City riders, from school children to adults, cover the last kilometre or two between home, train and work on foot. They need a folding kick scooter that one person can carry onto a train, stow under a desk and ride again within seconds, without tools. Families share one scooter, so the bar must suit different riders.

It runs on pavements with raised edges up to 20 mm, in rain and road grit. It must brake while both hands stay on the bar, park without a wall to lean on, and stay folded while carried. Its bearings must be sizes that skate and bicycle shops stock.

The maker is a general wheeled-goods factory. It and its suppliers cut, forge, cast, stamp, extrude, bend, weld, heat treat, mould plastics and rubber, laminate, sew, plate and paint, and they buy standard hardware.

| Target | Value |
|---|---|
| Yearly volume | 50,000 |
| Rider | to 100 kg: 1,000 N anywhere on the standing surface, no lasting set |
| Push or pull on the grips, fore and aft | 350 N, no lasting set |
| Weight on the grips, shared by both hands | 1,000 N |
| Force on the brake, if worked by foot | 300 N |
| Free gap at the released brake | at least 5 mm |
| Top of grips above ground, highest setting | at least 900 mm |
| Range of grip height | at least 80 mm |
| Level standing surface above ground | at most 80 mm |
| Ground clearance | at least 35 mm |
| Folded, bar at full height | at most 1,150 x 620 x 420 mm |
| Mass | at most 4 kg |
| Hand force to release the fold | at most 60 N |
| Lean when parked | at most 10 degrees |

---

**What the rider does to it**

Two load cases size the frame. The first is 1,000 N on the deck. With a 665 mm wheelbase and the rider halfway, the bending moment is 1,000 x 0.665 / 4 = 166 Nm. The second is 350 N fore and aft at the grips. They stand about 920 mm above the fold pivot, so the fold lock has to hold 350 x 0.92 = 322 Nm. That is the harder case for everything from the column down to the hinge.

**A low deck between unequal wheels**

The standing surface may be 80 mm up and the clearance must be 35 mm, so the deck has to be thin. A flat aluminium plate 110 mm wide, stressed to half its yield, would be 8.7 mm thick. It would weigh 1.7 times as much as a boxed section and sag about 15 mm. I choose a 6061-T6 extrusion 22 mm deep: two boxes joined by a 3 mm span. It reaches 61 MPa (166 Nm over 2,730 mm³) and sags about 2.5 mm.

A large front wheel matters at kerb edges. To climb 20 mm, a 145 mm wheel needs about 18% more push than a 180 mm one, so the front is 180 mm. A 180 mm rear wheel would put its axle 30 mm above the deck's middle, and the tail would have to bend up about 16 degrees. With 145 mm the axle is 13 mm up and a 7.5 degree bend at 400 mm radius is enough.

**Where it folds**

A hinge in the column, just above the steering bearings, folds to about 840 mm long. But its lock sits about 20 mm from its pivot unless the joint grows well beyond the column, and 350 N at the grips then loads it with about 12 kN. It also turns with the steering. The brief allows 1,150 mm, so I spend that length on a stronger joint. A neck, welded to the head tube at 45 degrees, pivots between two cheeks on the deck. It swings 84 degrees and lays the column within 2 degrees of the deck.

The lock pin sits 38.5 mm from the pivot and carries 322 / 0.0385 = 8.4 kN. The neck is a hollow extrusion whose flanks are 4.5 mm thick where the pin's slots cut them.

**A lock that takes up its own wear**

A round pin in a round hole needs clearance, and the bar's length magnifies it. I use an 8 mm square pin of C45 steel whose ends taper 5 degrees a side and wedge into notches in the forged cheeks. At a friction coefficient of 0.1 the friction angle is 5.7 degrees, so the load doesn't push the pin out. There is room for it to sink further as the notches wear. A second pair of notches holds the scooter folded.

A finger loop lifts the pin 10 mm. The spring has 1.72 N/mm, compressed 13 mm at rest and 23 mm when lifted, which gives 22 to 40 N.

**Three heights and one steering line**

The inner column slides in a 31.75 x 1.6 mm aluminium tube. A clamp alone depends on how the owner sets it, and a catch alone rattles. So a 7 mm button finds three holes 50 mm apart, and a cam clamp takes out the play. If the clamp gave no help, 1,000 N would press on the tube's hole with 1,000 / (7 x 1.6) = 89 MPa. Flats 24 mm apart keep the inner column from turning in its bush.

At the top of the steerer, 350 N at the grips bends the outer tube to 203 MPa. It yields there at about 415 N. The lowest button hole, on the tube's rear, gives way sooner: 152 MPa, times about 3 at its edge, passes the yield of 240.

The front axle stands in line with the steerer, which gives 90 x cos 82° = 12.5 mm of trail. A fork offset of 12.5 mm would use all of it up, and nothing would centre the steering.

The bar rises 78 mm above its clamp, so a pull at the grips tries to roll it with about 31 Nm. Friction would need a hard clamp on a cast stem. A 5 mm spring pin through the bar, lying in grooves between stem and cap, takes the torque instead, at 1.2 kN on each end.

**Stopping and parking**

A hand brake's cable would have to follow both the fold and the sliding column. A heel-worked fender over the rear wheel needs no cable and also stops spray. It is glass-filled nylon with a 1.2 mm stainless strip that rubs the tyre. A sprung side stand swings out on a leaning pivot.

**Making 50,000 a year**

This volume pays for dies and moulds.
- Deck, neck and inner column are extruded and then milled, which asks for even walls and round slot ends.
- Cheeks are forged from 7075-T73, then milled at the foot, notches and lugs and drilled.
- Stem, cap, height clamp and cam lever are A380 die castings, with draft and cored walls. Only the holes and the faces that fit or lock are machined.
- The fork is 3.5 mm S355 plate, stamped, bent and welded to a turned steerer.
- Wheel cores are glass-filled PP. The tyres are polyurethane, cast through 30 holes in the rim's rib, which key them.
- Sleeve bolts are cold headed and hardened.

Bought parts are 608 bearings, a 1 1/8 inch threaded headset, spring pins, a clip, rivet nuts and standard screws. Each wheel's inner spacer is 10.4 mm long between bearing shoulders 10 mm apart, so tightening the axle doesn't load the balls.

**Order of assembly**

Neck and head tube are welded and aged, then take the headset cups, spring, lever and lock pin. Neck, discs and cheeks join on the pivot bolt, and four screws from below fix the cheeks to the deck. Fork and headset follow, then the front wheel, brake, rear wheel and stand. The column is built separately, with the inner tube passed up through the outer one from below, then slipped 60 mm over the steerer and clamped. Bar, cap, grips and deck plugs come last.

**Check against the brief**

*Rider, 1,000 N:* to be tested. The deck reaches 61 MPa; the worst spot, at the end of the neck's lock slot, is estimated at up to 125 MPa against a yield of 240.

*Grips, 350 N fore and aft:* to be tested. Some spots are reckoned to yield locally: the edges of the lower two button holes, and the end of the neck's lock slot, at about 125 x 322 / 132 = 305 MPa (the rider puts at most 132 Nm on the lock). Before release the holes must move to the tube's side and the neck's flanks be thickened; the model still lacks both. Notches in die-cast A380 cheeks would yield locally from an estimated 210 N, so the cheeks are forged from 7075-T73, at more cost: yielding above 350 MPa against A380's 160, it lasts to 210 x 350 / 160 = 459 N. The taper takes up any bedding-in.

*Grips, 1,000 N down:* to be tested. The bar reaches 132 MPa (500 N at 181 mm, over 687 mm³).

*Brake, 300 N:* to be tested. *Released gap:* met. The strip clears the tyre by 9.9 mm. The return spring round the brake's pivot pin comes closest. With the rear axle 81 mm behind the pin it would clear the tyre by only 3.4 mm, so the axle sits 84 mm behind: 3.4 + 3, less the coil's 0.6 mm of play on the pin, is 5.8 mm, against 5.

*Grip height:* met, 1,034 mm (least 900), with 99 mm of range (least 80) over three settings. *Standing surface:* met, 73 mm (most 80). *Clearance:* met, 44 mm under the stand bracket, less the deck's 2.5 mm sag (least 35).

*Folded size:* met, about 1,045 x 546 x 363 mm (most 1,150 x 620 x 420). *Mass:* missed. My goal was 3.83 kg and the parts sum to about 4.3 kg; the thick steerer, fork and neck are the price of a stiff front end. Will the buyer take 4.3 kg, or pay for a lighter front end?

*Release force:* to be tested. Friction should bring the spring's 40 N to about 50 N. *Lean:* to be tested, estimated at 6 to 7.5 degrees.

*Kerb edges, rain and grit:* to be tested. *Stocked bearings:* met, 608 and 1 1/8 inch. *Staying folded:* met; all 42 N of weight at the grips would load the pin with 42 x 0.93 / 0.0385 = 1.0 kN, against 8.4 kN in riding. *Both hands on the bar:* met, the heel brakes. *Riding again within seconds:* to be timed; it needs no tools. *Volume:* not shown; cycle times and cost must be worked out.

Other weak spots remain. They, the tests still to do and the buyer's answer on mass hold up the release:
- The 8 mm axles have only 1 mm of wall over their M6 threads; their strength, tightened and ridden, must be worked out.
- The column clamps on the steerer's thread, and the neck has no gusset. Fatigue at both is still to be calculated.
- The fork's crown is estimated near yield at its screw holes under 1,000 N rearward at the axle. The mudguard must hang from the legs instead, and the undrilled crown be worked out again. The model still has the guard on the crown.
- Tightening the stem bolt to 8 Nm probably yields the roots of the inner column's slits, and the creases under the stem's screw bosses, over small areas. The torque must drop until neither yields, and the joint's hold then be tested. The model still states 8 Nm.
- The cheeks' pockets are rounded by only 0.6 mm at the floor and 1.5 mm in the corners, which suits a casting. Forging needs about 3 mm, and the model still lacks it.
- The stand can hang if it is let go exactly halfway. Its bracket's hump needs a sharper crest.

design.py (build123d, millimetres) builds the pieces and their assembly, and ends with product, the parts list, where each made piece names the folder of its shop programs. Its other words: bodies: what moves as one, the first standing still; joins: how the copies of a body hold; joints: a tree, each at 0 in the pose drawn; after: joints that move first; holds_by: the pair that keeps a setting, or hand, or load; stops: copies that meet at the end of a range; followers: pushed along until they touch; springs: their two ends; order: each copy with the way it comes from, and how far; show: about six seconds of the product at work; stands: false if it is held, hung or bolted down; carries: the load of its use; yearly: how many are made in a year; spec: the ratings, loads, sizes and flows of such a product. Part 1 of 2:

FILE: design.py
from functools import cache
from math import cos, degrees, radians, sin, tan

from build123d import *


# Wheels: tyre diameter, rim radius, rim wall, spoke offset, spoke width
FRONT, REAR = (180, 68.5, 3.4, 14.5, 16), (145, 53, 3.2, 12, 13.5)
SPOKES, SPOKE_T, SPOKE_WALL, WEB, TYRE_W, TREAD, HUB_D, HUB_W = 5, 18, 2.2, 2.6, 30, 11.5, 28, 24
BEARING_D, BEARING_W, AXLE_D = 22, 7, 8  # 608 ball bearing
BEARING_FIT, SPACER_D, SPACER_BORE = 0.1, 11, 8.2  # the moulded seat stretches round the bearing
SPACER_OVER = 0.4  # the inner spacer is longer than the hub between its shoulders, so that the axle can't clamp the balls
RIB_H, RIB_T, KEYS, KEY_D, KEY_AT = 10, 3, 30, 4.5, 3.5  # the tyre is cast through holes in the rim's rib
BOLT_HEAD_D, BOLT_HEAD_H, BOLT_KEY, BOLT_SOCKET, AXLE_SCREW_L = 14, 4, 5, 2.6, 12
RELIEF_D, RELIEF_L = 6.2, 2  # the sleeve bolt's mouth takes the plain neck of its screw

# Deck: x runs back from the hinge
DECK_H, NOSE_X, NOSE_R, KINK_X, TAIL_ANGLE, TAIL_R, TAIL_L = 22, -39, 8, 363, 7.5, 400, 131
DECK_W, CHANNEL_W, DECK_WALL, SPAN_T, FLANK_T = 110, 55, 2, 3, 3
SLOT_X, SLOT_W, SLOT_R, TONGUE_X, TONGUE_W = 383, 54, 5.5, 390.5, 26
AXLE_AT, AXLE_DROP, BRAKE_AT = 120, 3, 36  # along the tail; the tyre clears the brake's spring
REAR_STACK = DECK_W + 1  # between the axle's heads, which stand clear of the flanks
TAPE_X, TAPE_W, TAPE_T, TAPE_MARGIN = 55, 104, 0.8, 2
PLUG_L, PLUG_GRIP, PLUG_WALL, PLUG_FIT = 5, 3, 2.2, 0.7

# Hinge
PIVOT_H, CHEEK_R, NECK_ANGLE, FOLD = 21, 43.5, 43, 84
CHEEK_Y, CHEEK_T, CHEEK_RIM, CHEEK_FLAT, CHEEK_SCREW_X = 15.5, 12.5, 9.5, 31, 28
PIVOT_D, PIVOT_SEAT_T, CHEEK_WALL, CHEEK_RIB, DISC_R, DISC_T = 10, 10.5, 4, 3.5, 31, 1.4
PIN_W, PIN_R, PIN_L, PIN_AT, LIFT, LUG_GAP = 8, 0.5, 45, 38.5, 10, 0.05  # the pin bears before the lugs do
PIN_TAPER, PIN_PLAY, TAKE_UP = 5, 0.05, 3.5  # the pin's ends wedge in the notches, and sink further as these wear
NECK_L, NECK_W, NECK_H, NECK_FLANK, NECK_TO_COLUMN, NECK_AT = 254.5, 28, 38, 24, 45, 208.5
CROWN_W, CROWN_R, NECK_WALL, LOCK_SLOT_R = 24, 9, 2.5, 1.6
BLOCK_W, BLOCK_L, LOCK_SPRING_L, SEAT_L, SEAT_PIN_D, SEAT_PIN_L, SPIGOT = 10, 16, 32, 10, 4, 36, 2
LEVER_FROM, LEVER_TO, LEVER_BASE, LEVER_W, LOOP_W = 22, 109, 4.8, 16, 11
LOOP_AT, LOOP_R, LOOP_SUNK, FINGER_R, LOOP_RIBS = 67.5, 49, 12, 23, 29

# Steering: heights run up the column from the front axle, x runs back
FORK_OFFSET, FORK_TOP, FORK_D, FORK_NOSE_R, FORK_KNEE, FORK_W, FORK_T = 0, 116, 48, 12, 75, 52, 3.5  # no offset, for the sake of trail
STEERER_D, STEERER_BORE, STEERER_FROM, STEERER_TO = 28.6, 22, 109.5, 312  # 1 1/8 inch steerer
BUTT_BORE, BUTT_L, SHOULDER_D, SHOULDER_TO = 25, 85, 33, 120  # its wall is thick where the column bends it
CROWN_SEAT, CROWN_FIT, CROWN_SEAT_TO = 30, 0.09, 125  # seat for a 1 1/8 inch crown race
THREAD_D, THREAD_PITCH, THREAD_FROM = 28.5, 25.4 / 26, 224  # 1 1/8 x 26 headset thread
HEAD_D, HEAD_FROM, HEAD_L, CUP_SEAT, CUP_FIT = 40, 130, 97, 34, 0.08  # EC34 cup seats
CUP_D, CUP_H, BALL_D, BALL_R, BALL_AT, RACE_H, HEADSET_AF, LOCKNUT_H = 44, 9, 4, 18, 5.5, 15, 36, 8
GUARD_R, GUARD_SHIFT, GUARD_BEND, GUARD_DEPTH, GUARD_WALL = 110, 14.5, 20, 13.5, 2
GUARD_TIPS = ((-46.5, 91), (-30.5, 80.5), (85.5, 17), (99, 10.5))
GILLS = ((86, 32), (82.5, 41.5), (77, 49.5))
GUARD_SCREWS, GUARD_FLOOR = ((20, -12.5), (20, 12.5)), 3  # their bosses clear the steerer's weld
OUTER_D, OUTER_WALL, OUTER_FROM, OUTER_L, SLIT_W, SLIT_L = 31.75, 1.6, 252, 360, 3, 36  # 1 1/4 inch tube
COLLAR_D, COLLAR_H, COLLAR_LUG_W, LUG_X, SCREW_X, COLLAR_SCREWS = 37.5, 27, 20, 30, 23.5, 12.5
CLAMP_D, CLAMP_H, CLAMP_LUG_W, CLAMP_SLIT, ARM_TIP = 36.5, 14, 22, 4.5, (23, -15)
CAM_R, CAM_THROW, CAM_PAST, CAM_OPEN, CAM_DRAFT, CAM_BITE = 8.5, 1.5, 10, 90, 2, 0.03
SADDLE_T, SADDLE_R, BARREL_D, ARM_T = 2, 14, 10, 4.5
INNER_AF, INNER_D, INNER_BORE, INNER_L = 24, 26.4, 20.4, 310
SOCKET_FIT, INNER_SLIT_L, WEDGE_D, WEDGE_MITRE, WEDGE_L, WEDGE_NUT_L = 0.04, 26, 20, 30, 12, 12  # the stem's fit and expander
WEDGE_RIB, WEDGE_SPAN = 2, 23.2  # its ribs run in the column's slits
BUTTON_AT, BUTTON_D, BUTTON_TIP, HEIGHTS, HEIGHT_STEP = 562, 7, 18.2, 3, 50
BUTTON_FLANGE, BUTTON_SEAT, BUTTON_TAIL, BUTTON_PUSH, BUTTON_FLOOR = 10.5, 8.7, 6.5, 8.3, 7.6
BUSH_D, BUSH_FLANGE, BUSH_L, PEG_D, PEG_AT = 33, 4.5, 24, 6, 7
BUSH_PLAY, BUSH_RELIEF, SLEEVE_L, SLEEVE_PLAY = 0.05, 0.25, 24, 0.35
BAR_AT, BAR_X, STEM_R, STEM_W, STEM_TAIL_R, STEM_SCREW_Y, STEM_GAP = 850, -33, 17.5, 54, 19, 18, 0.5
SOCKET_D, SOCKET_L, SOCKET_FLOOR, DOME_D, DOME_H, PAD_W, PAD_H, GUSSET_Y = 32.5, 36, 6, 23, 19.5, 14, 19.5, 10
CAP_SCREWS, CAP_SEAT, HEEL_X, HEEL_GAP, SET_SCREW_L = ((-18, -9), (-18, 9)), 10, 11, 0.2, 8
CAP_CORE_D, CAP_CORES = 5, ((-16.5, -19), (-8, -11.5), (-8, 11.5), (-16.5, 19))
BAR_PIN_D, BAR_PIN_L = 5, 30  # the pin runs fore and aft, where the rider's weight doesn't stress the bar
BAR_D, BAR_WALL, BAR_R, BAR_KNEES, BAR_RISE, BAR_BACK, BAR_UP, BAR_END = 22.2, 2.5, 45, (47, 120), 78, 17.5, 4.5, 150  # 7/8 inch grip seat
GRIP = ((0, 14.2, 14), (20, 14.2, 14), (50, 17, 16.2), (80, 18.2, 15.5), (104, 19, 14.6), (119, 20.5, 15))  # along, half depth, half height
GRIP_END, GRIP_TWIST, GRIP_COLLAR, GRIP_GROOVES = 5, 14, (30, 12), (22, 27, 32, 56, 67, 78, 89, 100)

# Brake: about its pin, x along the fender's chord
BRAKE_TILT, BRAKE_START, BRAKE_ARCS, BRAKE_W, BRAKE_WALL, BRAKE_TRAVEL = 27.5, (-19.4, 1.6, 45), ((164, 37.5), (76, 66)), 52.4, 3, 9.3
SKIRT = ((15, -9), (28.5, 2), (43.5, 18), (63, 30), (85.5, 34.5), (109, 28), (126, 16), (135, 14), (146.5, 18))
TREADS, TREAD_FROM, TREAD_PITCH = (0, 1, 2, 3, 4, 7, 8, 9, 10, 13, 14, 15), 77, 5.5
LINER_W, LINER_T, LINER_FROM, LINER_L, LINER_DEPTH, LINER_LIP = 26, 1.2, 58, 68, 5, 3
LINER_PIN_D, LINER_HOLE_AT, LINER_SLOT_AT, LINER_SLOT_L, HOLD_DOWN_D, HOLD_DOWNS = 4, 62, 6.5, 7.5, 3, (12.5, 51.5)  # along the liner, clear of the tyre's rub
BRAKE_PIN_D, BRAKE_BORE, BRAKE_HEAD, CLIP_AT, CLIP_GROOVE = 6, 6.25, (9, 2), -DECK_W - 0.7, (5, 0.75)  # groove for a DIN 6799 clip
WIRE_D, COIL_R, COIL_PITCH, COIL_TURNS, LEG_ANGLES, LEG_L, PRELOAD = 1.6, 4.4, 1.8, 4, (-8, 80), (20, 22.9), 30

# Stand
STAND_X, STAND_OUT, STAND_Z, SPLAY, STAND_SWING = 128.5, 12.5, 58, 42, 120
PLATE_L, PLATE_T, PLATE_TOP, PLATE_H, STAND_SCREW_X = 48, 2.5, 9.5, 16, 17.5
RIVNUT_D, RIVNUT_L, PIVOT_SEAT = 7, 13.5, 6.7
LEG_W, LEG_T, LEG_COLLAR, LEG_END, TANG, DETENT, WASHER_T, WASHER_D, WASHER_BORE = 9, 5, (27.5, 33), 57, (6, 9), 8.6, 2.5, 14.5, 9.5
SPRING_D, GUIDE_D, GUIDE_L = 14, 11.2, 8  # the washer's sleeve lies inside the spring

UP = (Align.CENTER, Align.CENTER, Align.MIN)
DOWN = (Align.CENTER, Align.CENTER, Align.MAX)
CUT = Mode.SUBTRACT


def polar(r, angle):
    return Vector(r * cos(radians(angle)), r * sin(radians(angle)))


DECK_Z = REAR[0] / 2 - AXLE_AT * sin(radians(TAIL_ANGLE)) + AXLE_DROP * cos(radians(TAIL_ANGLE))
OUTER_TO, OUTER_BORE, HEAD_TO = OUTER_FROM + OUTER_L, OUTER_D - 2 * OUTER_WALL, HEAD_FROM + HEAD_L
COLLAR_BORE, HUB_STACK = OUTER_D + 0.04, HUB_W + SPACER_OVER
INNER_FROM = BAR_AT - SOCKET_FLOOR - INNER_L
BLOCK_TO, LOCK_SLOT_FROM = PIN_AT + BLOCK_L / 2, PIN_AT - PIN_W / 2 + PIN_R - TAKE_UP
SEAT_AT = BLOCK_TO + LOCK_SPRING_L
BARREL_Y = CLAMP_LUG_W / 2 + SADDLE_T + CAM_R + CAM_THROW * cos(radians(CAM_PAST)) - CAM_BITE
GUARD_CENTRE = polar(GUARD_SHIFT, 241) + (-FORK_OFFSET, 0)
NOTCHES, NOTCH_DEPTH = (NECK_ANGLE, NECK_ANGLE + FOLD), PIN_L / 2 - CHEEK_Y + 0.5
WEDGE_SHIFT = (INNER_BORE - WEDGE_D) / 2 + 0.02
WINDOW = (PIN_AT - BLOCK_L / 2 - 5, BLOCK_TO + LIFT + 3)

SIDE = Rot(90, 0, 0)  # z to the rider's left
DECK = Pos(0, 0, DECK_Z)
KINK = Pos(KINK_X, 0, 0) * Rot(0, -TAIL_ANGLE, 0)
REAR_AXLE = DECK * KINK * Pos(AXLE_AT, 0, -AXLE_DROP)
BRAKE = DECK * KINK * Pos(BRAKE_AT, 0, 0)
PIVOT = DECK * Pos(0, 0, DECK_H / 2 + PIVOT_H)
NECK = PIVOT * Rot(0, 90 - NECK_ANGLE, 0)
COPE = Pos(0, 0, NECK_L) * Rot(0, NECK_TO_COLUMN, 0)
COLUMN = NECK * COPE * Pos(0, 0, -NECK_AT)
FRONT_AXLE = COLUMN * Pos(-FORK_OFFSET, 0, 0)
CLAMP = COLUMN * Pos(0, 0, OUTER_TO - CLAMP_H / 2)
CAM = CLAMP * Pos(-SCREW_X, BARREL_Y, 0)
BUTTON = COLUMN * Pos(0, 0, BUTTON_AT) * Rot(0, 90, 0)
STEM = COLUMN * Pos(0, 0, BAR_AT)
STAND = Pos(STAND_X, -DECK_W / 2 - STAND_OUT, STAND_Z)
LEG = STAND * Rot(SPLAY, 0, 0)
PLATE = Rot(-90 - SPLAY, 0, 0)  # the deck's directions, seen from the stand's bracket

# Drilled holes. A tapped one gives its thread, and the drill is the core size.
CHEEK_SCREW_Y = CHEEK_Y + 5.8
DECK_HOLES = [
    *(dict(at=(x * CHEEK_SCREW_X, y * CHEEK_SCREW_Y, DECK_H / 2), along=(0, 0, -1), d=6.6, depth=6) for x in (-1, 1) for y in (-1, 1)),
    *(dict(at=(STAND_X + x * STAND_SCREW_X, -DECK_W / 2, STAND_Z - DECK_Z + 1), along=(0, 1, 0), d=RIVNUT_D, depth=6) for x in (-1, 1)),
    *(dict(at=tuple((KINK * Pos(x, y * DECK_W / 2, z)).position), along=(0, -y, 0), d=d, depth=depth)
      for x, z, d, depth in ((AXLE_AT, -AXLE_DROP, SPACER_D + 0.2, 6), (AXLE_AT, -AXLE_DROP, AXLE_D + 0.1, 33), (BRAKE_AT, 0, BRAKE_PIN_D + 0.2, 33)) for y in (-1, 1))]
COLLAR_HOLES = [hole for z in (-COLLAR_SCREWS / 2, COLLAR_SCREWS / 2) for hole in (
    dict(at=(SCREW_X, COLLAR_LUG_W / 2, z), along=(0, -1, 0), d=6.6, depth=8.8),
    dict(at=(SCREW_X, -COLLAR_LUG_W / 2, z), along=(0, 1, 0), d=5, depth=12, tap=6, tap_depth=10.5))]
OUTER_HOLES = [
    *(dict(at=(OUTER_D / 2, 0, BUTTON_AT - OUTER_FROM - k * HEIGHT_STEP), along=(-1, 0, 0), d=BUTTON_D + 0.3, depth=6) for k in range(HEIGHTS)),
    *(dict(at=(0, y * OUTER_D / 2, OUTER_L - PEG_AT), along=(0, -y, 0), d=PEG_D + 0.2, depth=5) for y in (-1, 1))]
INNER_HOLES = [dict(at=(INNER_AF / 2, 0, BUTTON_AT - INNER_FROM), along=(-1, 0, 0), d=BUTTON_D + 0.2, depth=6)]
WEDGE_HOLES = [dict(at=(0, 0, WEDGE_L), along=(0, 0, -1), d=7.5, depth=WEDGE_L + 7)]
WEDGE_NUT_HOLES = [dict(at=(0, 0, -WEDGE_NUT_L), along=(0, 0, 1), d=5, depth=WEDGE_NUT_L + 8, tap=6, tap_depth=WEDGE_NUT_L + 6)]
FORK_HOLES = [dict(at=(x, y, FORK_TOP), along=(0, 0, -1), d=2.5, depth=7, tap=3, tap_depth=5) for x, y in GUARD_SCREWS]
CLAMP_HOLES = [dict(at=(-SCREW_X, -CLAMP_LUG_W / 2 - 1, 0), along=(0, 1, 0), d=6.4, depth=CLAMP_LUG_W + 4)]
BARREL_HOLES = [dict(at=(0, -BARREL_D / 2, 0), along=(0, 1, 0), d=5, depth=BARREL_D + 4, tap=6, tap_depth=BARREL_D + 2)]
BODY_HOLES = [dict(at=(0, 0, 1), along=(0, 0, -1), d=6.8, depth=10),
              *(dict(at=(x, y, 0), along=(0, 0, -1), d=4.2, depth=14.5, tap=5, tap_depth=12) for x, y in CAP_SCREWS),
              *(dict(at=(BAR_X, y * STEM_SCREW_Y, -PAD_H), along=(0, 0, 1), d=5, depth=13, tap=6, tap_depth=11) for y in (-1, 1))]
CAP_HOLES = [dict(at=(x, y, 0), along=(0, 0, 1), d=5.5, depth=CAP_SEAT + 2) for x, y in CAP_SCREWS]
BAR_HOLES = [dict(at=(BAR_D / 2, 0, 0), along=(-1, 0, 0), d=BAR_PIN_D, depth=BAR_D + 3)]
BRACKET_HOLES = [
    *(dict(at=tuple((PLATE * Pos(x * STAND_SCREW_X, STAND_OUT - PLATE_T, 1)).position), along=tuple(Plane(PLATE).y_dir), d=5.5, depth=5) for x in (-1, 1)),
    dict(at=(0, 7, 0), along=(0, -1, 0), d=4.1, depth=7), dict(at=(0, 0, 0), along=(0, -1, 0), d=3.3, depth=13, tap=4, tap_depth=11.5)]
LEG_HOLES = [dict(at=(0, 0, LEG_T / 2), along=(0, 0, -1), d=4.2, depth=LEG_T + 2)]


def cheek_holes(side):
    return [dict(at=(x * CHEEK_SCREW_X, -PIVOT_H, side * (CHEEK_SCREW_Y - CHEEK_Y)), along=(0, 1, 0), d=5, depth=12.5, tap=6, tap_depth=10.5) for x in (-1, 1)]


def bolt_holes(length):
    return [dict(at=(0, 0, -length), along=(0, 0, 1), d=RELIEF_D, depth=RELIEF_L),
            dict(at=(0, 0, -length), along=(0, 0, 1), d=5, depth=AXLE_SCREW_L + 5, tap=6, tap_depth=AXLE_SCREW_L + 2)]


def drilled(blank, holes):
    with BuildPart() as part:
        add(blank)
        for hole in holes:
            r, way = hole.get("ream", hole["d"]) / 2, Plane(hole["at"], z_dir=hole["along"])
            with Locations(way):
                Cylinder(r, hole["depth"], align=UP, mode=CUT)
                if "tap" in hole:
                    Cylinder(hole["tap"] / 2, hole["tap_depth"], align=UP, mode=CUT)
            with Locations(way.offset(hole["depth"])):
                Cone(r, 0, 0.6 * r, align=UP, mode=CUT)
    return part.part


def turned(*points, radius=0):
    """A solid about z from its (r, z) outline."""
    with BuildPart() as part:
        with BuildSketch(Plane.XZ) as outline:
            Polygon(*points, align=None)
            if radius:
                fillet(outline.vertices().filter_by(lambda v: v.X > 0), radius)
        revolve()
    return part.part


def tube(d, bore, length):
    with BuildPart() as part:
        Cylinder(d / 2, length, align=UP)
        Hole(bore / 2)
    return part.part


def drafted(sketch, start, end, draft, radius=0):
    """The sketch at z = start, narrowing toward z = end, where its edge may be rounded."""
    solids = [Solid.extrude_taper(face if face.normal_at().Z > 0 else -face, (0, 0, abs(end - start)), draft) for face in sketch.faces()]
    if radius:
        solids = [solid.fillet(radius, solid.faces().sort_by(Axis.Z)[-1].edges()) for solid in solids]
    return [(solid if end > start else solid.mirror(Plane.XY)).moved(Pos(0, 0, start)) for solid in solids]


def slab(*corners, radius=0):
    """A face between two corners."""
    (x0, y0), (x1, y1) = corners
    with BuildSketch() as sketch:
        with Locations(((x0 + x1) / 2, (y0 + y1) / 2)):
            RectangleRounded(abs(x1 - x0), abs(y1 - y0), radius) if radius else Rectangle(abs(x1 - x0), abs(y1 - y0))
    return sketch.sketch


def across(sketch, half, at=0):
    """A side view, extruded to both sides of y = at."""
    return [Solid.extrude(Plane.XZ.offset(-at - half) * face, (0, -2 * half, 0)) for face in sketch.faces()]


# ---------------------------------------------------------------- deck
def deck_void(y, grow=0):
    return slab((y * (CHANNEL_W / 2 + DECK_WALL - grow), DECK_WALL - DECK_H / 2 - grow), (y * (DECK_W / 2 - FLANK_T + grow), DECK_H / 2 - DECK_WALL + grow), radius=1)


def deck_section():
    with BuildSketch() as section:
        RectangleRounded(DECK_W, DECK_H, 2.5)
        add(slab((-CHANNEL_W / 2, -DECK_H), (CHANNEL_W / 2, DECK_H / 2 - SPAN_T)), mode=CUT)
        fillet(section.vertices().filter_by(lambda v: abs(v.X) < CHANNEL_W / 2 + 1), 1)
        add([deck_void(-1), deck_void(1)], mode=CUT)
    return section.sketch


def along_deck(section):
    with BuildPart() as part:
        with BuildLine():
            FilletPolyline((NOSE_X, 0, 0), (KINK_X, 0, 0), (KINK * Pos(TAIL_L, 0, 0)).position, radius=TAIL_R)
        with BuildSketch(Plane.YZ.offset(NOSE_X)):
            add(section)
        sweep()
    return part.part


def wheel_slot():
    """The tongue at its front is the brake's stop."""
    with BuildSketch() as slot:
        add(slab((SLOT_X, -SLOT_W / 2), (KINK_X + TAIL_L + 20, SLOT_W / 2)))
        add(slab((SLOT_X - 10, -TONGUE_W / 2), (TONGUE_X, TONGUE_W / 2), radius=1.5), mode=CUT)
        fillet(slot.vertices().group_by(Axis.X)[0], SLOT_R)
    return slot.sketch


def make_deck():
    with BuildPart() as deck:
        add(along_deck(deck_section()))
        extrude(wheel_slot(), 2 * DECK_H, both=True, mode=CUT)
        with BuildSketch(Plane.XZ):
            with Locations((NOSE_X + NOSE_R, NOSE_R - DECK_H / 2)):
                Rectangle(NOSE_R + 1, NOSE_R + 1, align=Align.MAX)
                Circle(NOSE_R, mode=CUT)
        extrude(amount=DECK_W, both=True, mode=CUT)
    return drilled(deck.part, DECK_HOLES)


def tape_outline(crotch, end):
    with BuildSketch() as outline:
        add(slab((TAPE_X, -TAPE_W / 2), (end, TAPE_W / 2)))
        add(slab((crotch, -SLOT_W / 2 - TAPE_MARGIN), (end, SLOT_W / 2 + TAPE_MARGIN)), mode=CUT)
        fillet(outline.vertices(), 3)
    return outline.sketch


TAPE_CROTCH, TAPE_END = SLOT_X - TAPE_MARGIN, KINK_X + TAIL_L - 5


def make_tape():
    with BuildPart() as tape:
        add(along_deck(slab((-DECK_W / 2, DECK_H / 2), (DECK_W / 2, DECK_H / 2 + TAPE_T))))
        extrude(tape_outline(TAPE_CROTCH, TAPE_END), 2 * DECK_H, mode=Mode.INTERSECT)
    return tape.part


VOID = deck_void(1).bounding_box()


def make_deck_plug():
    w, h = VOID.size.X + PLUG_FIT, VOID.size.Y + PLUG_FIT
    with BuildPart() as plug:
        extrude(slab((-w / 2, -h / 2), (w / 2, h / 2), radius=1.2), PLUG_GRIP)
        add(drafted(slab((-w / 2, -h / 2), (w / 2, h / 2), radius=1.2), PLUG_GRIP, PLUG_L, 15))
        add(drafted(slab((PLUG_WALL - w / 2, PLUG_WALL - h / 2), (w / 2 - PLUG_WALL, h / 2 - PLUG_WALL), radius=1), PLUG_L, PLUG_WALL, 2), mode=CUT)
    return plug.part

# ---------------------------------------------------------------- hinge
def wedge(start, end, grow=0, radius=0):
    """The outline of the lock pin's ends, drawn on from start to end; x runs out from the pivot."""
    half = [(x, PIN_W / 2 + grow - (PIN_AT + PIN_W / 2 - x) * tan(radians(PIN_TAPER))) for x in (start, end)]
    with BuildSketch() as outline:
        Polygon(*[(x, -y) for x, y in half], *half[::-1], align=None)
        if radius:
            fillet(outline.vertices(), radius)
    return outline.sketch


def notch(stock=0):
    return wedge(PIN_AT - PIN_W / 2 - TAKE_UP + stock, CHEEK_R + 4, -stock, LOCK_SLOT_R)

def cheek_blank():
    with BuildPart() as blank:
        with BuildSketch(Plane.XZ):
            with BuildLine():
                Polyline((CHEEK_FLAT, CHEEK_T), (8, CHEEK_T), (7.5, PIVOT_SEAT_T), (0, PIVOT_SEAT_T), (0, 0), (CHEEK_R, 0), (CHEEK_R - 0.3, CHEEK_RIM))
                TangentArc((CHEEK_FLAT, CHEEK_T), (CHEEK_R - 0.3, CHEEK_RIM), tangent=(1, 0))
            make_face()
        revolve()
        fillet(blank.edges().filter_by(lambda e: abs(e.center().Z - CHEEK_RIM) < 0.01), 1.5)
        fillet(blank.edges().filter_by(lambda e: abs(e.center().Z - PIVOT_SEAT_T) < 0.01 and e.geom_type == GeomType.CIRCLE), 0.5)
        split(bisect_by=Plane.XZ.offset(PIVOT_H), keep=Keep.BOTTOM)
    return blank.part


def cheek_pockets():
    with BuildSketch() as pockets:
        Circle(CHEEK_R - 5)
        Circle(PIVOT_D, mode=CUT)
        add(slab((-CHEEK_R, -CHEEK_R), (CHEEK_R, CHEEK_RIB - PIVOT_H)), mode=CUT)
        add(slab((-CHEEK_R, -CHEEK_RIB), (CHEEK_R, -2 * CHEEK_RIB)), mode=CUT)
        add([slab((x * (CHEEK_SCREW_X - 6), -CHEEK_R), (x * CHEEK_R, -CHEEK_RIB)) for x in (-1, 1)], mode=CUT)
        for angle in NOTCHES:
            add(slab((27, -9.5), (CHEEK_R, 9.5)), rotation=angle, mode=CUT)
        for angle in (*NOTCHES, NECK_ANGLE + FOLD / 2, 270):
            add(slab((0, -CHEEK_RIB / 2), (CHEEK_R, CHEEK_RIB / 2)), rotation=angle, mode=CUT)
        fillet(pockets.vertices(), 1.5)
    return pockets.sketch


def cheek_forging():
    with BuildPart() as cheek:
        add(cheek_blank())
        add(drafted(cheek_pockets(), 0, CHEEK_T - CHEEK_WALL, 3, 0.6), mode=CUT)
        Cone(4.5, 4.1, CHEEK_T - 5, align=UP, mode=CUT)
        for angle, way in zip(NOTCHES, (-1, 1)):  # folded and riding; the neck's shoulders stop on the lugs
            add(drafted(notch(0.3), 0, NOTCH_DEPTH, 2), rotation=(0, 0, angle), mode=CUT)
            lug = slab((33.5, way * (NECK_FLANK / 2 + LUG_GAP)), (39, way * (NECK_FLANK / 2 + 6)), radius=0.8)
            pier = slab((32.5, way * 7), (38, way * (NECK_FLANK / 2 + 7.2)), radius=1.2)
            add([*drafted(pier, CHEEK_T - CHEEK_WALL + 0.2, 0, 3), *drafted(lug, 1, -3.2, 1)], rotation=(0, 0, angle))
    return cheek.part


def make_cheek(side):
    with BuildPart() as cheek:
        add(cheek_forging())
        for angle in NOTCHES:
            extrude(notch().rotate(Axis.Z, angle), NOTCH_DEPTH, mode=CUT)
        Hole(PIVOT_D / 2)
    return drilled(cheek.part if side > 0 else cheek.part.mirror(Plane.XY), cheek_holes(side))


def make_thrust_disc():
    """Its flat stands on the deck and keeps it from turning."""
    with BuildPart() as disc:
        with BuildSketch():
            Circle(DISC_R)
            Circle(PIVOT_D / 2 + 0.15, mode=CUT)
            add(slab((-CHEEK_R, -CHEEK_R), (CHEEK_R, 0.2 - PIVOT_H)), mode=CUT)
        extrude(amount=DISC_T)
    return disc.part


def neck_section():
    with BuildSketch() as section:
        RectangleRounded(NECK_H, CROWN_W, CROWN_R)
        RectangleRounded(NECK_FLANK, NECK_W, 0.6)
        RectangleRounded(NECK_H - 2 * NECK_WALL, CROWN_W - 2 * NECK_WALL, CROWN_R - NECK_WALL, mode=CUT)
    return section.sketch


def lock_slot():
    half = (PIN_W + PIN_PLAY) / 2
    with BuildSketch() as slot:
        with Locations((0, LOCK_SLOT_FROM)):
            Circle(half)  # fully round toward the pivot, where the riding load strains the flank
        add(slab((-half, LOCK_SLOT_FROM), (half, PIN_AT + LIFT + PIN_W / 2 + 1)))
        fillet(slot.vertices().group_by(Axis.Y)[-1], LOCK_SLOT_R)
    return slot.sketch


def pin_section(grow=0):
    return slab((-PIN_W / 2 - grow, -PIN_W / 2 - grow), (PIN_W / 2 + grow, PIN_W / 2 + grow), radius=PIN_R)


PIN_SHOULDER = NECK_W / 2 + 0.5


def make_lock_pin():
    """A square bar, so that flat bears on flat: parallel in the neck, tapered in the cheeks."""
    with BuildPart() as pin:
        extrude(pin_section(), PIN_L / 2)
        with BuildSketch(Plane.XY.offset(PIN_SHOULDER)):
            Rectangle(2 * PIN_W, 2 * PIN_W)
            add(wedge(PIN_AT - PIN_W, PIN_AT + PIN_W).translate((-PIN_AT, 0)), mode=CUT)
        extrude(amount=PIN_L, mode=CUT)
        mirror(about=Plane.XY)
    return pin.part


def lever_window():
    return slab((-BLOCK_W / 2 - 0.3, WINDOW[0]), (BLOCK_W / 2 + 0.3, WINDOW[1]), radius=3.1)


NECK_HOLES = [dict(at=(0, NECK_W / 2, 0), along=(0, -1, 0), d=PIVOT_D - 0.2, depth=NECK_W + 5, ream=PIVOT_D),
              dict(at=(NECK_H / 2, 0, SEAT_AT + SEAT_L / 2), along=(-1, 0, 0), d=SEAT_PIN_D, depth=NECK_H + 2)]


def make_neck():
    with BuildPart() as neck:
        extrude(Pos(0, 0, -NECK_H / 2) * neck_section(), NECK_L + 2 * NECK_H)
        split(bisect_by=Plane(COPE * Rot(0, 90, 0)))
        with Locations(COPE):
            Cylinder(HEAD_D / 2, 2 * HEAD_L, mode=CUT)
        with BuildSketch(Plane.XZ):
            Rectangle(2 * NECK_H, NECK_H, align=(Align.CENTER, Align.MAX))
            Circle(NECK_H / 2, mode=CUT)
            add(lock_slot())
        extrude(amount=NECK_W, both=True, mode=CUT)
        extrude(Plane.YZ * lever_window(), NECK_H, mode=CUT)
    return drilled(neck.part, NECK_HOLES)


def make_head_tube():
    return tube(HEAD_D, CUP_SEAT - CUP_FIT, HEAD_L)


def make_pull_lever():
    """x out of the neck, y along it."""
    sole = NECK_H / 2 + 0.25
    back = sole + LEVER_BASE
    with BuildPart() as lever:
        with BuildSketch(mode=Mode.PRIVATE) as loop:
            with Locations((back - LOOP_SUNK, LOOP_AT)):
                Circle(LOOP_R)
            add(slab((back - 2, LEVER_FROM + 0.5), (3 * LOOP_R, LEVER_TO - 0.5)), mode=Mode.INTERSECT)
            with Locations((back, LOOP_AT)):
                Circle(FINGER_R, mode=CUT)
        add(drafted(loop.sketch, 0, LOOP_W / 2, 3))
        with BuildSketch(mode=Mode.PRIVATE) as ribs:  # the grooves are deep, to keep the walls even
            with Locations((back, LOOP_AT)):
                with Locations((0.7, 0)), PolarLocations(FINGER_R + 17.5, LOOP_RIBS, -90, 180, endpoint=True):
                    Rectangle(30, 1.3)
        add(drafted(ribs.sketch, LOOP_W / 2, 1.4, 2), mode=CUT)
        with Locations((back - LOOP_SUNK, LOOP_AT)):
            with PolarLocations(LOOP_R + 0.6, LOOP_RIBS, -48, 96, endpoint=True):
                Cone(1.1, 1.5, LOOP_W / 2, align=UP, mode=CUT)
        add(drafted(slab((sole, LEVER_FROM), (back, LEVER_TO), radius=1), 0, LEVER_W / 2, 1))
        add(drafted(slab((NECK_H / 2 + PIN_PLAY, LEVER_TO - 10), (sole + 2, LEVER_TO - 2), radius=0.8), 0, 3, 0.5))  # this skid keeps the pin from cocking
        add(drafted(slab((-7.5, PIN_AT - BLOCK_L / 2), (sole + 2, BLOCK_TO), radius=2), 0, BLOCK_W / 2, 1))  # tongue
        add(drafted(slab((6.8, PIN_AT - 6.3), (sole - 0.1, PIN_AT + 6.3), radius=0.8), BLOCK_W / 2, 1.3, 2), mode=CUT)
        mirror(about=Plane.XY)
        with Locations(Plane.ZX.offset(BLOCK_TO - 1)):
            Cone(3.2, 2.6, SPIGOT + 1, align=UP)
        extrude(Pos(0, PIN_AT) * pin_section(-0.04), BLOCK_W, both=True, mode=CUT)
    return lever.part


def seat_outline(inset):
    x, y = NECK_H / 2 - NECK_WALL - inset, CROWN_W / 2 - NECK_WALL - inset
    return slab((-x, -y), (x, y), radius=CROWN_R - NECK_WALL - inset)


def seat_hollow():
    return [*drafted(seat_outline(2.3), SEAT_L, 2, 1), turned((0, 2), (1.9, 2), (1.6, -17), (0, -17))]


def make_spring_seat():
    """Its pilot guides the spring and stops the lever."""
    end = LIFT + SPIGOT - LOCK_SPRING_L
    with BuildPart() as seat:
        add(drafted(seat_outline(0.3), SEAT_L, 0, 1))
        add(turned((0, 0), (3.6, 0), (3.2, end), (0, end)))
        add(seat_hollow(), mode=CUT)
        with Locations(Plane.YZ * Pos(0, SEAT_L / 2)):
            Hole(SEAT_PIN_D / 2 + 0.05)
    return seat.part


# ---------------------------------------------------------------- fork and headset
def fork_leg():
    with BuildSketch() as leg:
        with Locations((-FORK_OFFSET, 0)):
            Circle(FORK_NOSE_R)
        add(slab((-FORK_D / 2, FORK_KNEE), (FORK_D / 2, FORK_TOP)))
        with BuildLine():
            nose = CenterArc((-FORK_OFFSET, 0), FORK_NOSE_R, 190, 160)
            Polyline(nose @ 1, (FORK_D / 2, FORK_KNEE), (-FORK_D / 2, FORK_KNEE), nose @ 0)
        make_face()
        fillet(leg.vertices().filter_by(lambda v: abs(v.Y - FORK_KNEE) < 0.1), 20)
    return leg.sketch


def make_fork():
    with BuildPart() as fork:
        with BuildSketch(Plane.YZ):
            add(slab((-FORK_W / 2, -40), (FORK_W / 2, FORK_TOP), radius=2 * FORK_T))
            add(slab((FORK_T - FORK_W / 2, -50), (FORK_W / 2 - FORK_T, FORK_TOP - FORK_T), radius=FORK_T), mode=CUT)
        extrude(amount=FORK_D, both=True)
        add(across(fork_leg(), FORK_W), mode=Mode.INTERSECT)
        with Locations((0, 0, FORK_TOP)):
            Cylinder(CROWN_SEAT / 2 + 0.15, 3 * FORK_T, mode=CUT)
        with Locations(Pos(-FORK_OFFSET, 0, 0) * SIDE):
            Hole(AXLE_D / 2 + 0.1)
    return drilled(fork.part, FORK_HOLES)


def make_steerer():
    """Its shoulder stands on the fork's crown and lifts the crown race clear of the upper weld."""
    r, seat, shoulder, top, butt = THREAD_D / 2, (CROWN_SEAT + CROWN_FIT) / 2, SHOULDER_D / 2, STEERER_TO, STEERER_FROM + BUTT_L
    return turned((BUTT_BORE / 2, STEERER_FROM), (seat, STEERER_FROM), (seat, FORK_TOP), (shoulder, FORK_TOP), (shoulder, SHOULDER_TO), (seat, SHOULDER_TO),
                  (seat, CROWN_SEAT_TO), (STEERER_D / 2, CROWN_SEAT_TO + 3), (STEERER_D / 2, THREAD_FROM - 3), (r, THREAD_FROM - 3), (r, top - 0.8), (r - 0.8, top),
                  (STEERER_BORE / 2, top), (STEERER_BORE / 2, butt + 0.9), (BUTT_BORE / 2, butt))


def guard_edge():
    """All that lies below the mudguard's rim, from the side."""
    a, b, c, d = GUARD_TIPS
    with BuildSketch() as below:
        with BuildLine():
            Polyline(b, a, (-150, a[1]), (-150, -150), (150, -150), (150, d[1]), d, c)
            RadiusArc(b, c, GUARD_R - GUARD_DEPTH)
        make_face()
        fillet(below.vertices().filter_by(lambda v: min(abs(v.X - b[0]), abs(v.X - c[0])) < 0.1), 12)
    return below.sketch


def guard_ring(inset):
    return Solid.make_torus(GUARD_R - GUARD_BEND, GUARD_BEND - inset, Plane(Plane.XZ.from_local_coords(GUARD_CENTRE), x_dir=(0, 0, -1), z_dir=(0, -1, 0)))


def gills():
    with BuildSketch() as slots:
        with Locations(*GILLS):
            SlotOverall(6.5, 2, rotation=-28)
    return slots.sketch


def guard_wells():
    floor = FORK_TOP - FORK_T - GUARD_FLOOR
    return [turned((0, 70), (4, 70), (3.3, floor), (1.8, floor), (1.8, floor + GUARD_FLOOR), (0, floor + GUARD_FLOOR)).moved(Pos(x, y)) for x, y in GUARD_SCREWS]


def make_mudguard():
    with BuildPart() as guard:
        add(guard_ring(0))
        with Locations(*[(x, y, FORK_TOP - FORK_T) for x, y in GUARD_SCREWS]):
            Cone(5.7, 5, 38, align=DOWN)
        add([guard_ring(GUARD_WALL), *across(guard_edge(), 40), *guard_wells(), *across(gills(), 40)], mode=CUT)
    return guard.part


def ball_track(gap):
    return Solid.make_torus(BALL_R, BALL_D / 2 + gap, Plane.XY.offset(BALL_AT))


def make_headset_cup():
    """z runs out from the head tube's end, as for balls and races."""
    with BuildPart() as cup:
        add(turned((15, -10), (CUP_SEAT / 2, -10), (CUP_SEAT / 2, 0), (HEAD_D / 2, 0), (CUP_D / 2, 2.5), (CUP_D / 2, CUP_H - 1.5), (CUP_D / 2 - 1.5, CUP_H),
                   (BALL_R + 2.03, CUP_H), (BALL_R + 2.03, BALL_AT), (BALL_R, BALL_AT), (BALL_R, BALL_AT - 2.03), (15, BALL_AT - 2.03)))
        add(ball_track(0.03), mode=CUT)
    return cup.part


def make_ball_ring():
    return ball_track(0)


def race(bore, *outer):
    with BuildPart() as ring:
        add(turned((bore / 2, BALL_AT - 1), (BALL_R - 2, BALL_AT - 1), (BALL_R - 2, BALL_AT), (BALL_R, BALL_AT), (BALL_R, CUP_H + 0.5), *outer, (bore / 2, outer[-1][1])))
        add(ball_track(0), mode=CUT)
    return ring.part


def make_crown_race():
    return race(CROWN_SEAT, (BALL_R, HEAD_FROM - SHOULDER_TO))


def make_adjusting_race():
    r = CUP_D / 2
    with BuildPart() as ring:
        add(race(THREAD_D, (r + 0.4, CUP_H + 0.5), (r + 0.4, 3.5), (r + 2, 3.5), (r + 2, CUP_H), (r - 1, CUP_H + 2.3)))
        add(nut(RACE_H - CUP_H - 1).moved(Pos(0, 0, CUP_H + 1) * Rot(0, 0, 20)))
    return ring.part


def nut(height):
    r = HEADSET_AF / 2
    with BuildPart() as body:
        with BuildSketch():
            RegularPolygon(r, 8, major_radius=False)
        extrude(amount=height)
        add(turned((THREAD_D / 2, 0), (r - 0.2, 0), (r + 2, 1.3), (r + 2, height - 1.3), (r - 0.2, height), (THREAD_D / 2, height)), mode=Mode.INTERSECT)
    return body.part


# ---------------------------------------------------------------- column
def collar_outline(d, lugs, way, radius):
    with BuildSketch() as outline:
        Circle(d / 2)
        add(slab((0, -lugs / 2), (way * LUG_X, lugs / 2), radius=1))
        fillet(outline.vertices().filter_by(lambda v: abs(v.X) < d / 2), radius)
    return outline.sketch


def lower_collar_section():
    with BuildSketch() as section:
        add(collar_outline(COLLAR_D, COLLAR_LUG_W, 1, 3))
        Circle(COLLAR_BORE / 2, mode=CUT)
    return section.sketch


def make_lower_collar():
    with BuildPart() as collar:
        extrude(lower_collar_section(), COLLAR_H / 2, both=True)
        Box(2 * LUG_X, SLIT_W, COLLAR_H, align=(Align.MIN, Align.CENTER, Align.CENTER), mode=CUT)
    return drilled(collar.part, COLLAR_HOLES)


def make_outer_column():
    with BuildPart() as column:
        add(tube(OUTER_D, OUTER_BORE, OUTER_L))
        for z, way in ((0, 1), (OUTER_L, -1)):  # a slit under each collar's gap
            with BuildSketch(Plane.YZ):
                with Locations((0, z)):
                    SlotOverall(2 * SLIT_L, SLIT_W, rotation=90)
            extrude(amount=way * OUTER_D, mode=CUT)
    return drilled(column.part, OUTER_HOLES)


def inner_outline(grow=0):
    with BuildSketch() as outline:
        Circle(INNER_D / 2 + grow)
        Rectangle(INNER_AF + 2 * grow, INNER_AF + 2 * grow, mode=Mode.INTERSECT)
        fillet(outline.vertices().filter_by(lambda v: min(abs(v.X), abs(v.Y)) > 1), 4.2 + grow)
    return outline.sketch


def inner_section():
    with BuildSketch() as section:
        add(inner_outline())
        Circle(INNER_BORE / 2, mode=CUT)
    return section.sketch


def make_inner_column():
    with BuildPart() as column:
        extrude(inner_section(), INNER_L)
        with BuildSketch(Plane.XZ):  # slit, for the expander to spread it in the stem's socket
            with Locations((0, INNER_L)):
                SlotOverall(2 * INNER_SLIT_L, SLIT_W, rotation=90)
        extrude(amount=INNER_D, both=True, mode=CUT)
    return drilled(column.part, INNER_HOLES)


def bush_mouth():
    return drafted(inner_outline(BUSH_RELIEF), 0, BUSH_FLANGE, -2)[0]


def bush_bore():
    """It bears only where the clamp backs it, and is relieved above and below."""
    with BuildPart() as bore:
        extrude(Pos(0, 0, -CLAMP_H) * inner_outline(BUSH_PLAY), CLAMP_H)
        add(drafted(inner_outline(BUSH_RELIEF), -CLAMP_H, -BUSH_L, -0.5))
        add(drafted(slab((-BUSH_D, -CLAMP_SLIT / 2), (0, CLAMP_SLIT / 2)), -BUSH_L, BUSH_FLANGE, 0.6))
    return bore.part


def make_guide_bush():
    """Pinched shut at its slit, it enters the empty tube, and two pegs snap into the wall. The inner column then keeps them there."""
    r = OUTER_BORE / 2 - 0.02
    with BuildPart() as bush:
        add(turned((0, -BUSH_L), (r, -BUSH_L), (r, 0), (BUSH_D / 2, 0), (BUSH_D / 2, 1.5), (BUSH_D / 2 - 2.5, BUSH_FLANGE), (0, BUSH_FLANGE)))
        with BuildPart():  # pegs with a lead-in
            with Locations((0, 0, -PEG_AT)):
                Cylinder(PEG_D / 2, OUTER_D, rotation=(90, 0, 0))
            add(turned((0, -PEG_AT - PEG_D), (r - 0.8, -PEG_AT - PEG_D), (r + 0.8, 1 - PEG_AT), (r + 0.8, 0), (0, 0)), mode=Mode.INTERSECT)
        add([bush_bore(), bush_mouth()], mode=CUT)
    return bush.part


def sleeve_bore():
    return Solid.extrude(inner_outline(-0.03).face(), (0, 0, SLEEVE_L))


def make_column_sleeve():
    """The inner column's lower bearing, on its foot between the plug's head and the button."""
    r = (OUTER_BORE - SLEEVE_PLAY) / 2
    with BuildPart() as sleeve:
        add(turned((0, 0), (r, 0), (r, SLEEVE_L - 1), (r - 0.25, SLEEVE_L), (0, SLEEVE_L)))
        add(sleeve_bore(), mode=CUT)
    return sleeve.part


def make_column_plug():
    """Its head keeps the sleeve on; its barrel guides the button."""
    r, head, at = INNER_BORE / 2 + 0.045, OUTER_BORE / 2 - 0.3, BUTTON_AT - INNER_FROM
    with BuildPart() as plug:
        for way in (-1, 1):
            with Locations(Rot(0, 90, 0)):
                add(drafted(slab((-at, -r), (0, r)), 0, way * 1.3, 3))
            with Locations(Pos(0, 0, at) * Rot(0, way * 90, 0)):
                Cone(7.8, 7.5, r + 1, align=UP)
        Cylinder(r - 0.08, 3 * at, mode=Mode.INTERSECT)
        add(turned((0, -2.2), (head - 0.4, -1.9), (head, -1.5), (head, -0.05), (r, 0), (r, 2.6), (0, 2.8)))
        with Locations(Pos(-BUTTON_FLOOR, 0, at) * Rot(0, 90, 0)):
            Cone(BUTTON_FLANGE / 2 + 0.1, BUTTON_FLANGE / 2 + 0.3, 2 * r, align=UP, mode=CUT)
    return plug.part


def button_outline():
    r, flange, back = BUTTON_D / 2, BUTTON_FLANGE / 2, BUTTON_SEAT - 1.5
    return [(0, back - BUTTON_TAIL), (2.8, back - BUTTON_TAIL), (2.8, back), (flange, back), (flange, BUTTON_SEAT), (r, BUTTON_SEAT), (r, BUTTON_TIP - 1.3), (r - 1.5, BUTTON_TIP), (0, BUTTON_TIP)]


def make_button():
    return turned(*button_outline(), radius=0.3)


def clamp_casting():
    with BuildPart() as clamp:
        add(drafted(collar_outline(CLAMP_D, CLAMP_LUG_W, -1, 5), 0, CLAMP_H / 2, 1.5))
        Cone(COLLAR_BORE / 2 - 0.49, COLLAR_BORE / 2 - 0.26, CLAMP_H / 2, align=UP, mode=CUT)
        add(drafted(slab((-2 * LUG_X, -CLAMP_SLIT / 2), (0, CLAMP_SLIT / 2)), CLAMP_H / 2, 0, 2), mode=CUT)
        mirror(about=Plane.XY)
    return clamp.part


def make_height_clamp():
    with BuildPart() as clamp:
        add(clamp_casting())
        Cylinder(COLLAR_BORE / 2, CLAMP_H, mode=CUT)
    return drilled(clamp.part, CLAMP_HOLES)

def make_cam_saddle():
    """It spreads the cam's force; its lip hooks over the lug's end and keeps it from turning."""
    end, half = SCREW_X - LUG_X - 0.2, CLAMP_H / 2
    with BuildPart() as saddle:
        add(drafted(slab((end - 1.6, -half), (5.5, half), radius=0.8), 0, 2 * SADDLE_T, 2))
        add(drafted(slab((end - 1.6, -half), (end, half), radius=0.7), 0, -2.5, 2))
        for side in (-1, 1):  # drafted like the cam
            with Locations(Plane((0, 0, SADDLE_T + SADDLE_R), z_dir=(0, side, 0))):
                Cone(SADDLE_R, SADDLE_R - half * tan(radians(CAM_DRAFT)), half, align=UP, mode=CUT)
        Hole(3.3)
    return saddle.part


def cam_slot():
    """Room for the bolt; its floor stops the open lever."""
    return [solid.moved(SIDE) for solid in drafted(slab((-11.5, -3.8), (3.9, 3.8)), 15, -3.03, 2)]


def cam_casting():  # about the barrel nut
    column = Vector(SCREW_X, -BARREL_Y)
    with BuildPart() as lever:
        with BuildSketch(mode=Mode.PRIVATE) as outline:
            with Locations(column):
                with BuildLine(mode=Mode.PRIVATE) as arm:
                    wrap = CenterArc((0, 0), CLAMP_D / 2 + 1 + ARM_T / 2, 94, -92)
                    TangentArc(wrap @ 1, ARM_TIP, tangent=wrap % 1)  # the tip flares, for a finger
                SlotArc(arm.wire(), ARM_T)
            Polygon((0, -5), column + (0, CLAMP_D / 2 + 1), column + (0, CLAMP_D / 2 + 1 + ARM_T), (0, 6.5), align=None)
            with Locations(column + polar(CLAMP_D / 2 + 2.52, 40)):  # the pad stops it past centre
                Circle(2.5)
            with Locations(polar(CAM_THROW, -90 - CAM_PAST)):
                Circle(CAM_R)
        add(drafted(outline.sketch, 0, CLAMP_H / 2, CAM_DRAFT))
        Cone(BARREL_D / 2 - 0.5, BARREL_D / 2 - 0.2, CLAMP_H / 2, align=UP, mode=CUT)
        mirror(about=Plane.XY)
        add(cam_slot(), mode=CUT)
    return lever.part


CAM_HOLES = [dict(at=(0, 0, CLAMP_H / 2), along=(0, 0, -1), d=BARREL_D + 0.2, depth=CLAMP_H + 4)]


def make_cam_lever():
    return drilled(cam_casting(), CAM_HOLES)


def make_barrel_nut():
    with BuildPart() as barrel:
        Cylinder(BARREL_D / 2, CLAMP_H)
    return drilled(barrel.part, BARREL_HOLES)


# ---------------------------------------------------------------- stem and bar
def stem_plan(inset=0):
    r, w = STEM_TAIL_R - inset, STEM_W / 2 - inset
    with BuildSketch() as plan:
        with BuildLine():
            tail = CenterArc((0, 0), r, -70, 140)
            Polyline(tail @ 1, (BAR_X + 9, w), (BAR_X - STEM_R - 2, w), (BAR_X - STEM_R - 2, -w), (BAR_X + 9, -w), tail @ 0)
        make_face()
        fillet(plan.vertices().group_by(Axis.X)[1], 20)
    return plan.sketch


def stem_pockets():
    with BuildSketch() as pockets:
        add(stem_plan(3.5))
        add(slab((BAR_X + BAR_D / 2 + 3, -40), (-2, 40)), mode=Mode.INTERSECT)
        with Locations(*CAP_SCREWS):
            Circle(7, mode=CUT)
        Rectangle(80, 18, mode=CUT)
        fillet(pockets.vertices().filter_by(lambda v: abs(v.Y) < 10 or v.X < -18 or v.X > -3), 1.3)
        add(slab((-19, -3), (-9.5, 3), radius=2))
    return pockets.sketch


def bar_seat(side):
    r, end = BAR_PIN_D / 2 + 0.03, BAR_PIN_L / 2 + 0.4
    with BuildPart() as seat:
        with Locations(Pos(BAR_X, 0, 0) * SIDE):
            Cylinder(BAR_D / 2, 2 * STEM_W)
        with Locations(Pos(BAR_X, 0, 0) * Rot(0, 90, 0)):  # the sprung ends of the bar's pin lie snug in these grooves
            add(turned((0, -end), (r, -end), (r, end), (0, end), radius=0.4))
        add(drafted(stem_plan(), max(side, 0) * STEM_GAP, side * (STEM_R + 1), 2), mode=Mode.INTERSECT)
    return seat.part


def socket_outline():
    return inner_outline(-SOCKET_FIT / 2)


def stem_body_casting():
    with BuildPart() as body:
        with BuildSketch(mode=Mode.PRIVATE) as side:
            with Locations((BAR_X, 0)):
                Circle(STEM_R)
            add(slab((BAR_X, -8.5), (30, 8.5)))
            fillet(side.vertices().filter_by(lambda v: BAR_X < v.X < 0), 10)
            with Locations((BAR_X, -PAD_H)):  # flat pad for the set screws
                Trapezoid(PAD_W + 14, 10, 55, rotation=180, align=(Align.CENTER, Align.MAX))
        add(drafted(stem_plan(), 0, -PAD_H - 1, 2))
        add(across(side.sketch, STEM_W), mode=Mode.INTERSECT)
        add(turned((0, -4), (SOCKET_D / 2 + 0.6, -4), (SOCKET_D / 2, 1 - SOCKET_L), (SOCKET_D / 2 - 1, -SOCKET_L), (0, -SOCKET_L)))
        for y in (-GUSSET_Y, GUSSET_Y):
            with BuildPart():  # gusset
                add(drafted(slab((BAR_X, y - 2.5), (-5, y + 2.5)), -5, -SOCKET_L, 1.5))
                with BuildSketch(Plane.XZ):
                    with BuildLine():
                        edge = Polyline((BAR_X + 7, -17), (BAR_X + 7, -5), (-8, -5), (-8, -33))
                        RadiusArc(edge @ 1, edge @ 0, -35)
                    make_face()
                extrude(amount=STEM_W, both=True, mode=Mode.INTERSECT)
        with Locations(*[(x, y, -5) for x, y in CAP_SCREWS]):
            Cone(4.2, 4.6, 12.5, align=DOWN)
        add(drafted(slab((HEEL_X - 3, -7), (HEEL_X + 3, 7), radius=2), -0.5, STEM_GAP - HEEL_GAP, 10))  # the cap's heel lands here
        add(drafted(inner_outline(-0.3), -SOCKET_L, -SOCKET_FLOOR - 0.3, 1.8), mode=CUT)
        add(drafted(stem_pockets(), 0, -3.5, 4), mode=CUT)
        add(bar_seat(-1), mode=CUT)
        with Locations(*CAP_SCREWS):
            Cone(1.3, 1.8, 10, align=DOWN, mode=CUT)
        with Locations(*[(BAR_X, y * STEM_SCREW_Y, -PAD_H) for y in (-1, 1)]):
            Cone(4.8, 4.5, 1, align=UP, mode=CUT)
            Cone(2.2, 1.8, 6, align=UP, mode=CUT)
    return body.part


def make_stem_body():
    with BuildPart() as body:
        add(stem_body_casting())
        extrude(Pos(0, 0, -SOCKET_L) * socket_outline(), SOCKET_L - SOCKET_FLOOR, mode=CUT)
    return drilled(body.part, BODY_HOLES)


def cap_side(inset):
    with BuildSketch() as side:
        with Locations((BAR_X, 0)):
            Circle(STEM_R - inset)
        Polygon((BAR_X, 0), (22, 0), (22, 1.5 - inset / 4), (-22, STEM_R - inset), (BAR_X, STEM_R - inset), align=None)
        fillet(side.vertices().filter_by(lambda v: abs(v.X + 22) < 0.1), 20)
    return side.sketch


def cap_pockets():
    """Small and round, so that they hardly weaken the cap where its screws bend it."""
    with BuildSketch() as pockets:
        with Locations(*CAP_CORES):
            Circle(CAP_CORE_D / 2)
        with Locations((-14, 0)):
            SlotOverall(10, 6)
    return pockets.sketch


def stem_cap_casting():
    with BuildPart() as cap:
        add(drafted(stem_plan(), STEM_GAP, STEM_R + 1, 2))
        add(across(cap_side(0), STEM_W), mode=Mode.INTERSECT)
        with BuildPart():
            add(turned((0, STEM_GAP), (DOME_D / 2 + 0.5, STEM_GAP), (DOME_D / 2, DOME_H), (0, DOME_H)))
            fillet(edges().sort_by(Axis.Z)[-1], 4)
        with Locations(*[(x, y, CAP_SEAT) for x, y in CAP_SCREWS]):
            Cone(4.5, 4.9, 9, align=UP, mode=CUT)
            Cone(2, 2.4, CAP_SEAT, align=DOWN, mode=CUT)
        Cone(5.7, 6.6, DOME_H, align=UP, mode=CUT)  # well for the stem bolt
        with BuildPart(mode=CUT):
            add(drafted(cap_pockets(), STEM_GAP, 13, 3))
            add(across(cap_side(4), STEM_W), mode=Mode.INTERSECT)
        add(bar_seat(1), mode=CUT)
    return cap.part


def make_stem_cap():
    """A strap clamp: two screws behind the bar rock it until its heel lands, and then, at 3 Nm, press its toe on the bar. The bar's pin takes the torque."""
    return drilled(stem_cap_casting(), CAP_HOLES)


def wedge_section():
    """Two ribs key it to the column's slits, so that it can't turn with the bolt."""
    with BuildSketch() as section:
        Circle(WEDGE_D / 2)
        Rectangle(WEDGE_RIB, WEDGE_SPAN)
        fillet(section.vertices().filter_by(lambda v: abs(v.X) < WEDGE_RIB), 0.4)
    return section.sketch


def make_wedge(length, holes):
    """Half the expander. The stem bolt, at 8 Nm, slides the greased halves past each other, and they spread the slit column in the socket."""
    with BuildPart() as half:
        extrude(Pos(0, 0, length) * wedge_section(), -2 * length)
        split(bisect_by=Plane.XY.rotated((0, WEDGE_MITRE, 0)), keep=Keep.TOP if length > 0 else Keep.BOTTOM)
    return drilled(half.part, holes)


def make_stem_wedge():
    return make_wedge(WEDGE_L, WEDGE_HOLES)


def make_wedge_nut():
    return make_wedge(-WEDGE_NUT_L, WEDGE_NUT_HOLES)


def bar_points():
    """Ends and corners of the bar's centre line, from left to right."""
    way = Vector(sin(radians(BAR_BACK)), cos(radians(BAR_BACK)), tan(radians(BAR_UP))).normalized()
    right = [Vector(0, BAR_KNEES[0], 0), Vector(0, BAR_KNEES[1], BAR_RISE), Vector(0, BAR_KNEES[1], BAR_RISE) + way * BAR_END]
    return [Vector(p.X, -p.Y, p.Z) for p in right[::-1]] + right


def make_handlebar():
    with BuildPart() as bar:
        with BuildLine() as path:
            FilletPolyline(*bar_points(), radius=BAR_R)
        with BuildSketch(Plane(bar_points()[0], z_dir=bar_points()[1] - bar_points()[0])):
            Circle(BAR_D / 2)
            Circle(BAR_D / 2 - BAR_WALL, mode=CUT)
        sweep(path=path.wire())
    return drilled(bar.part, BAR_HOLES)
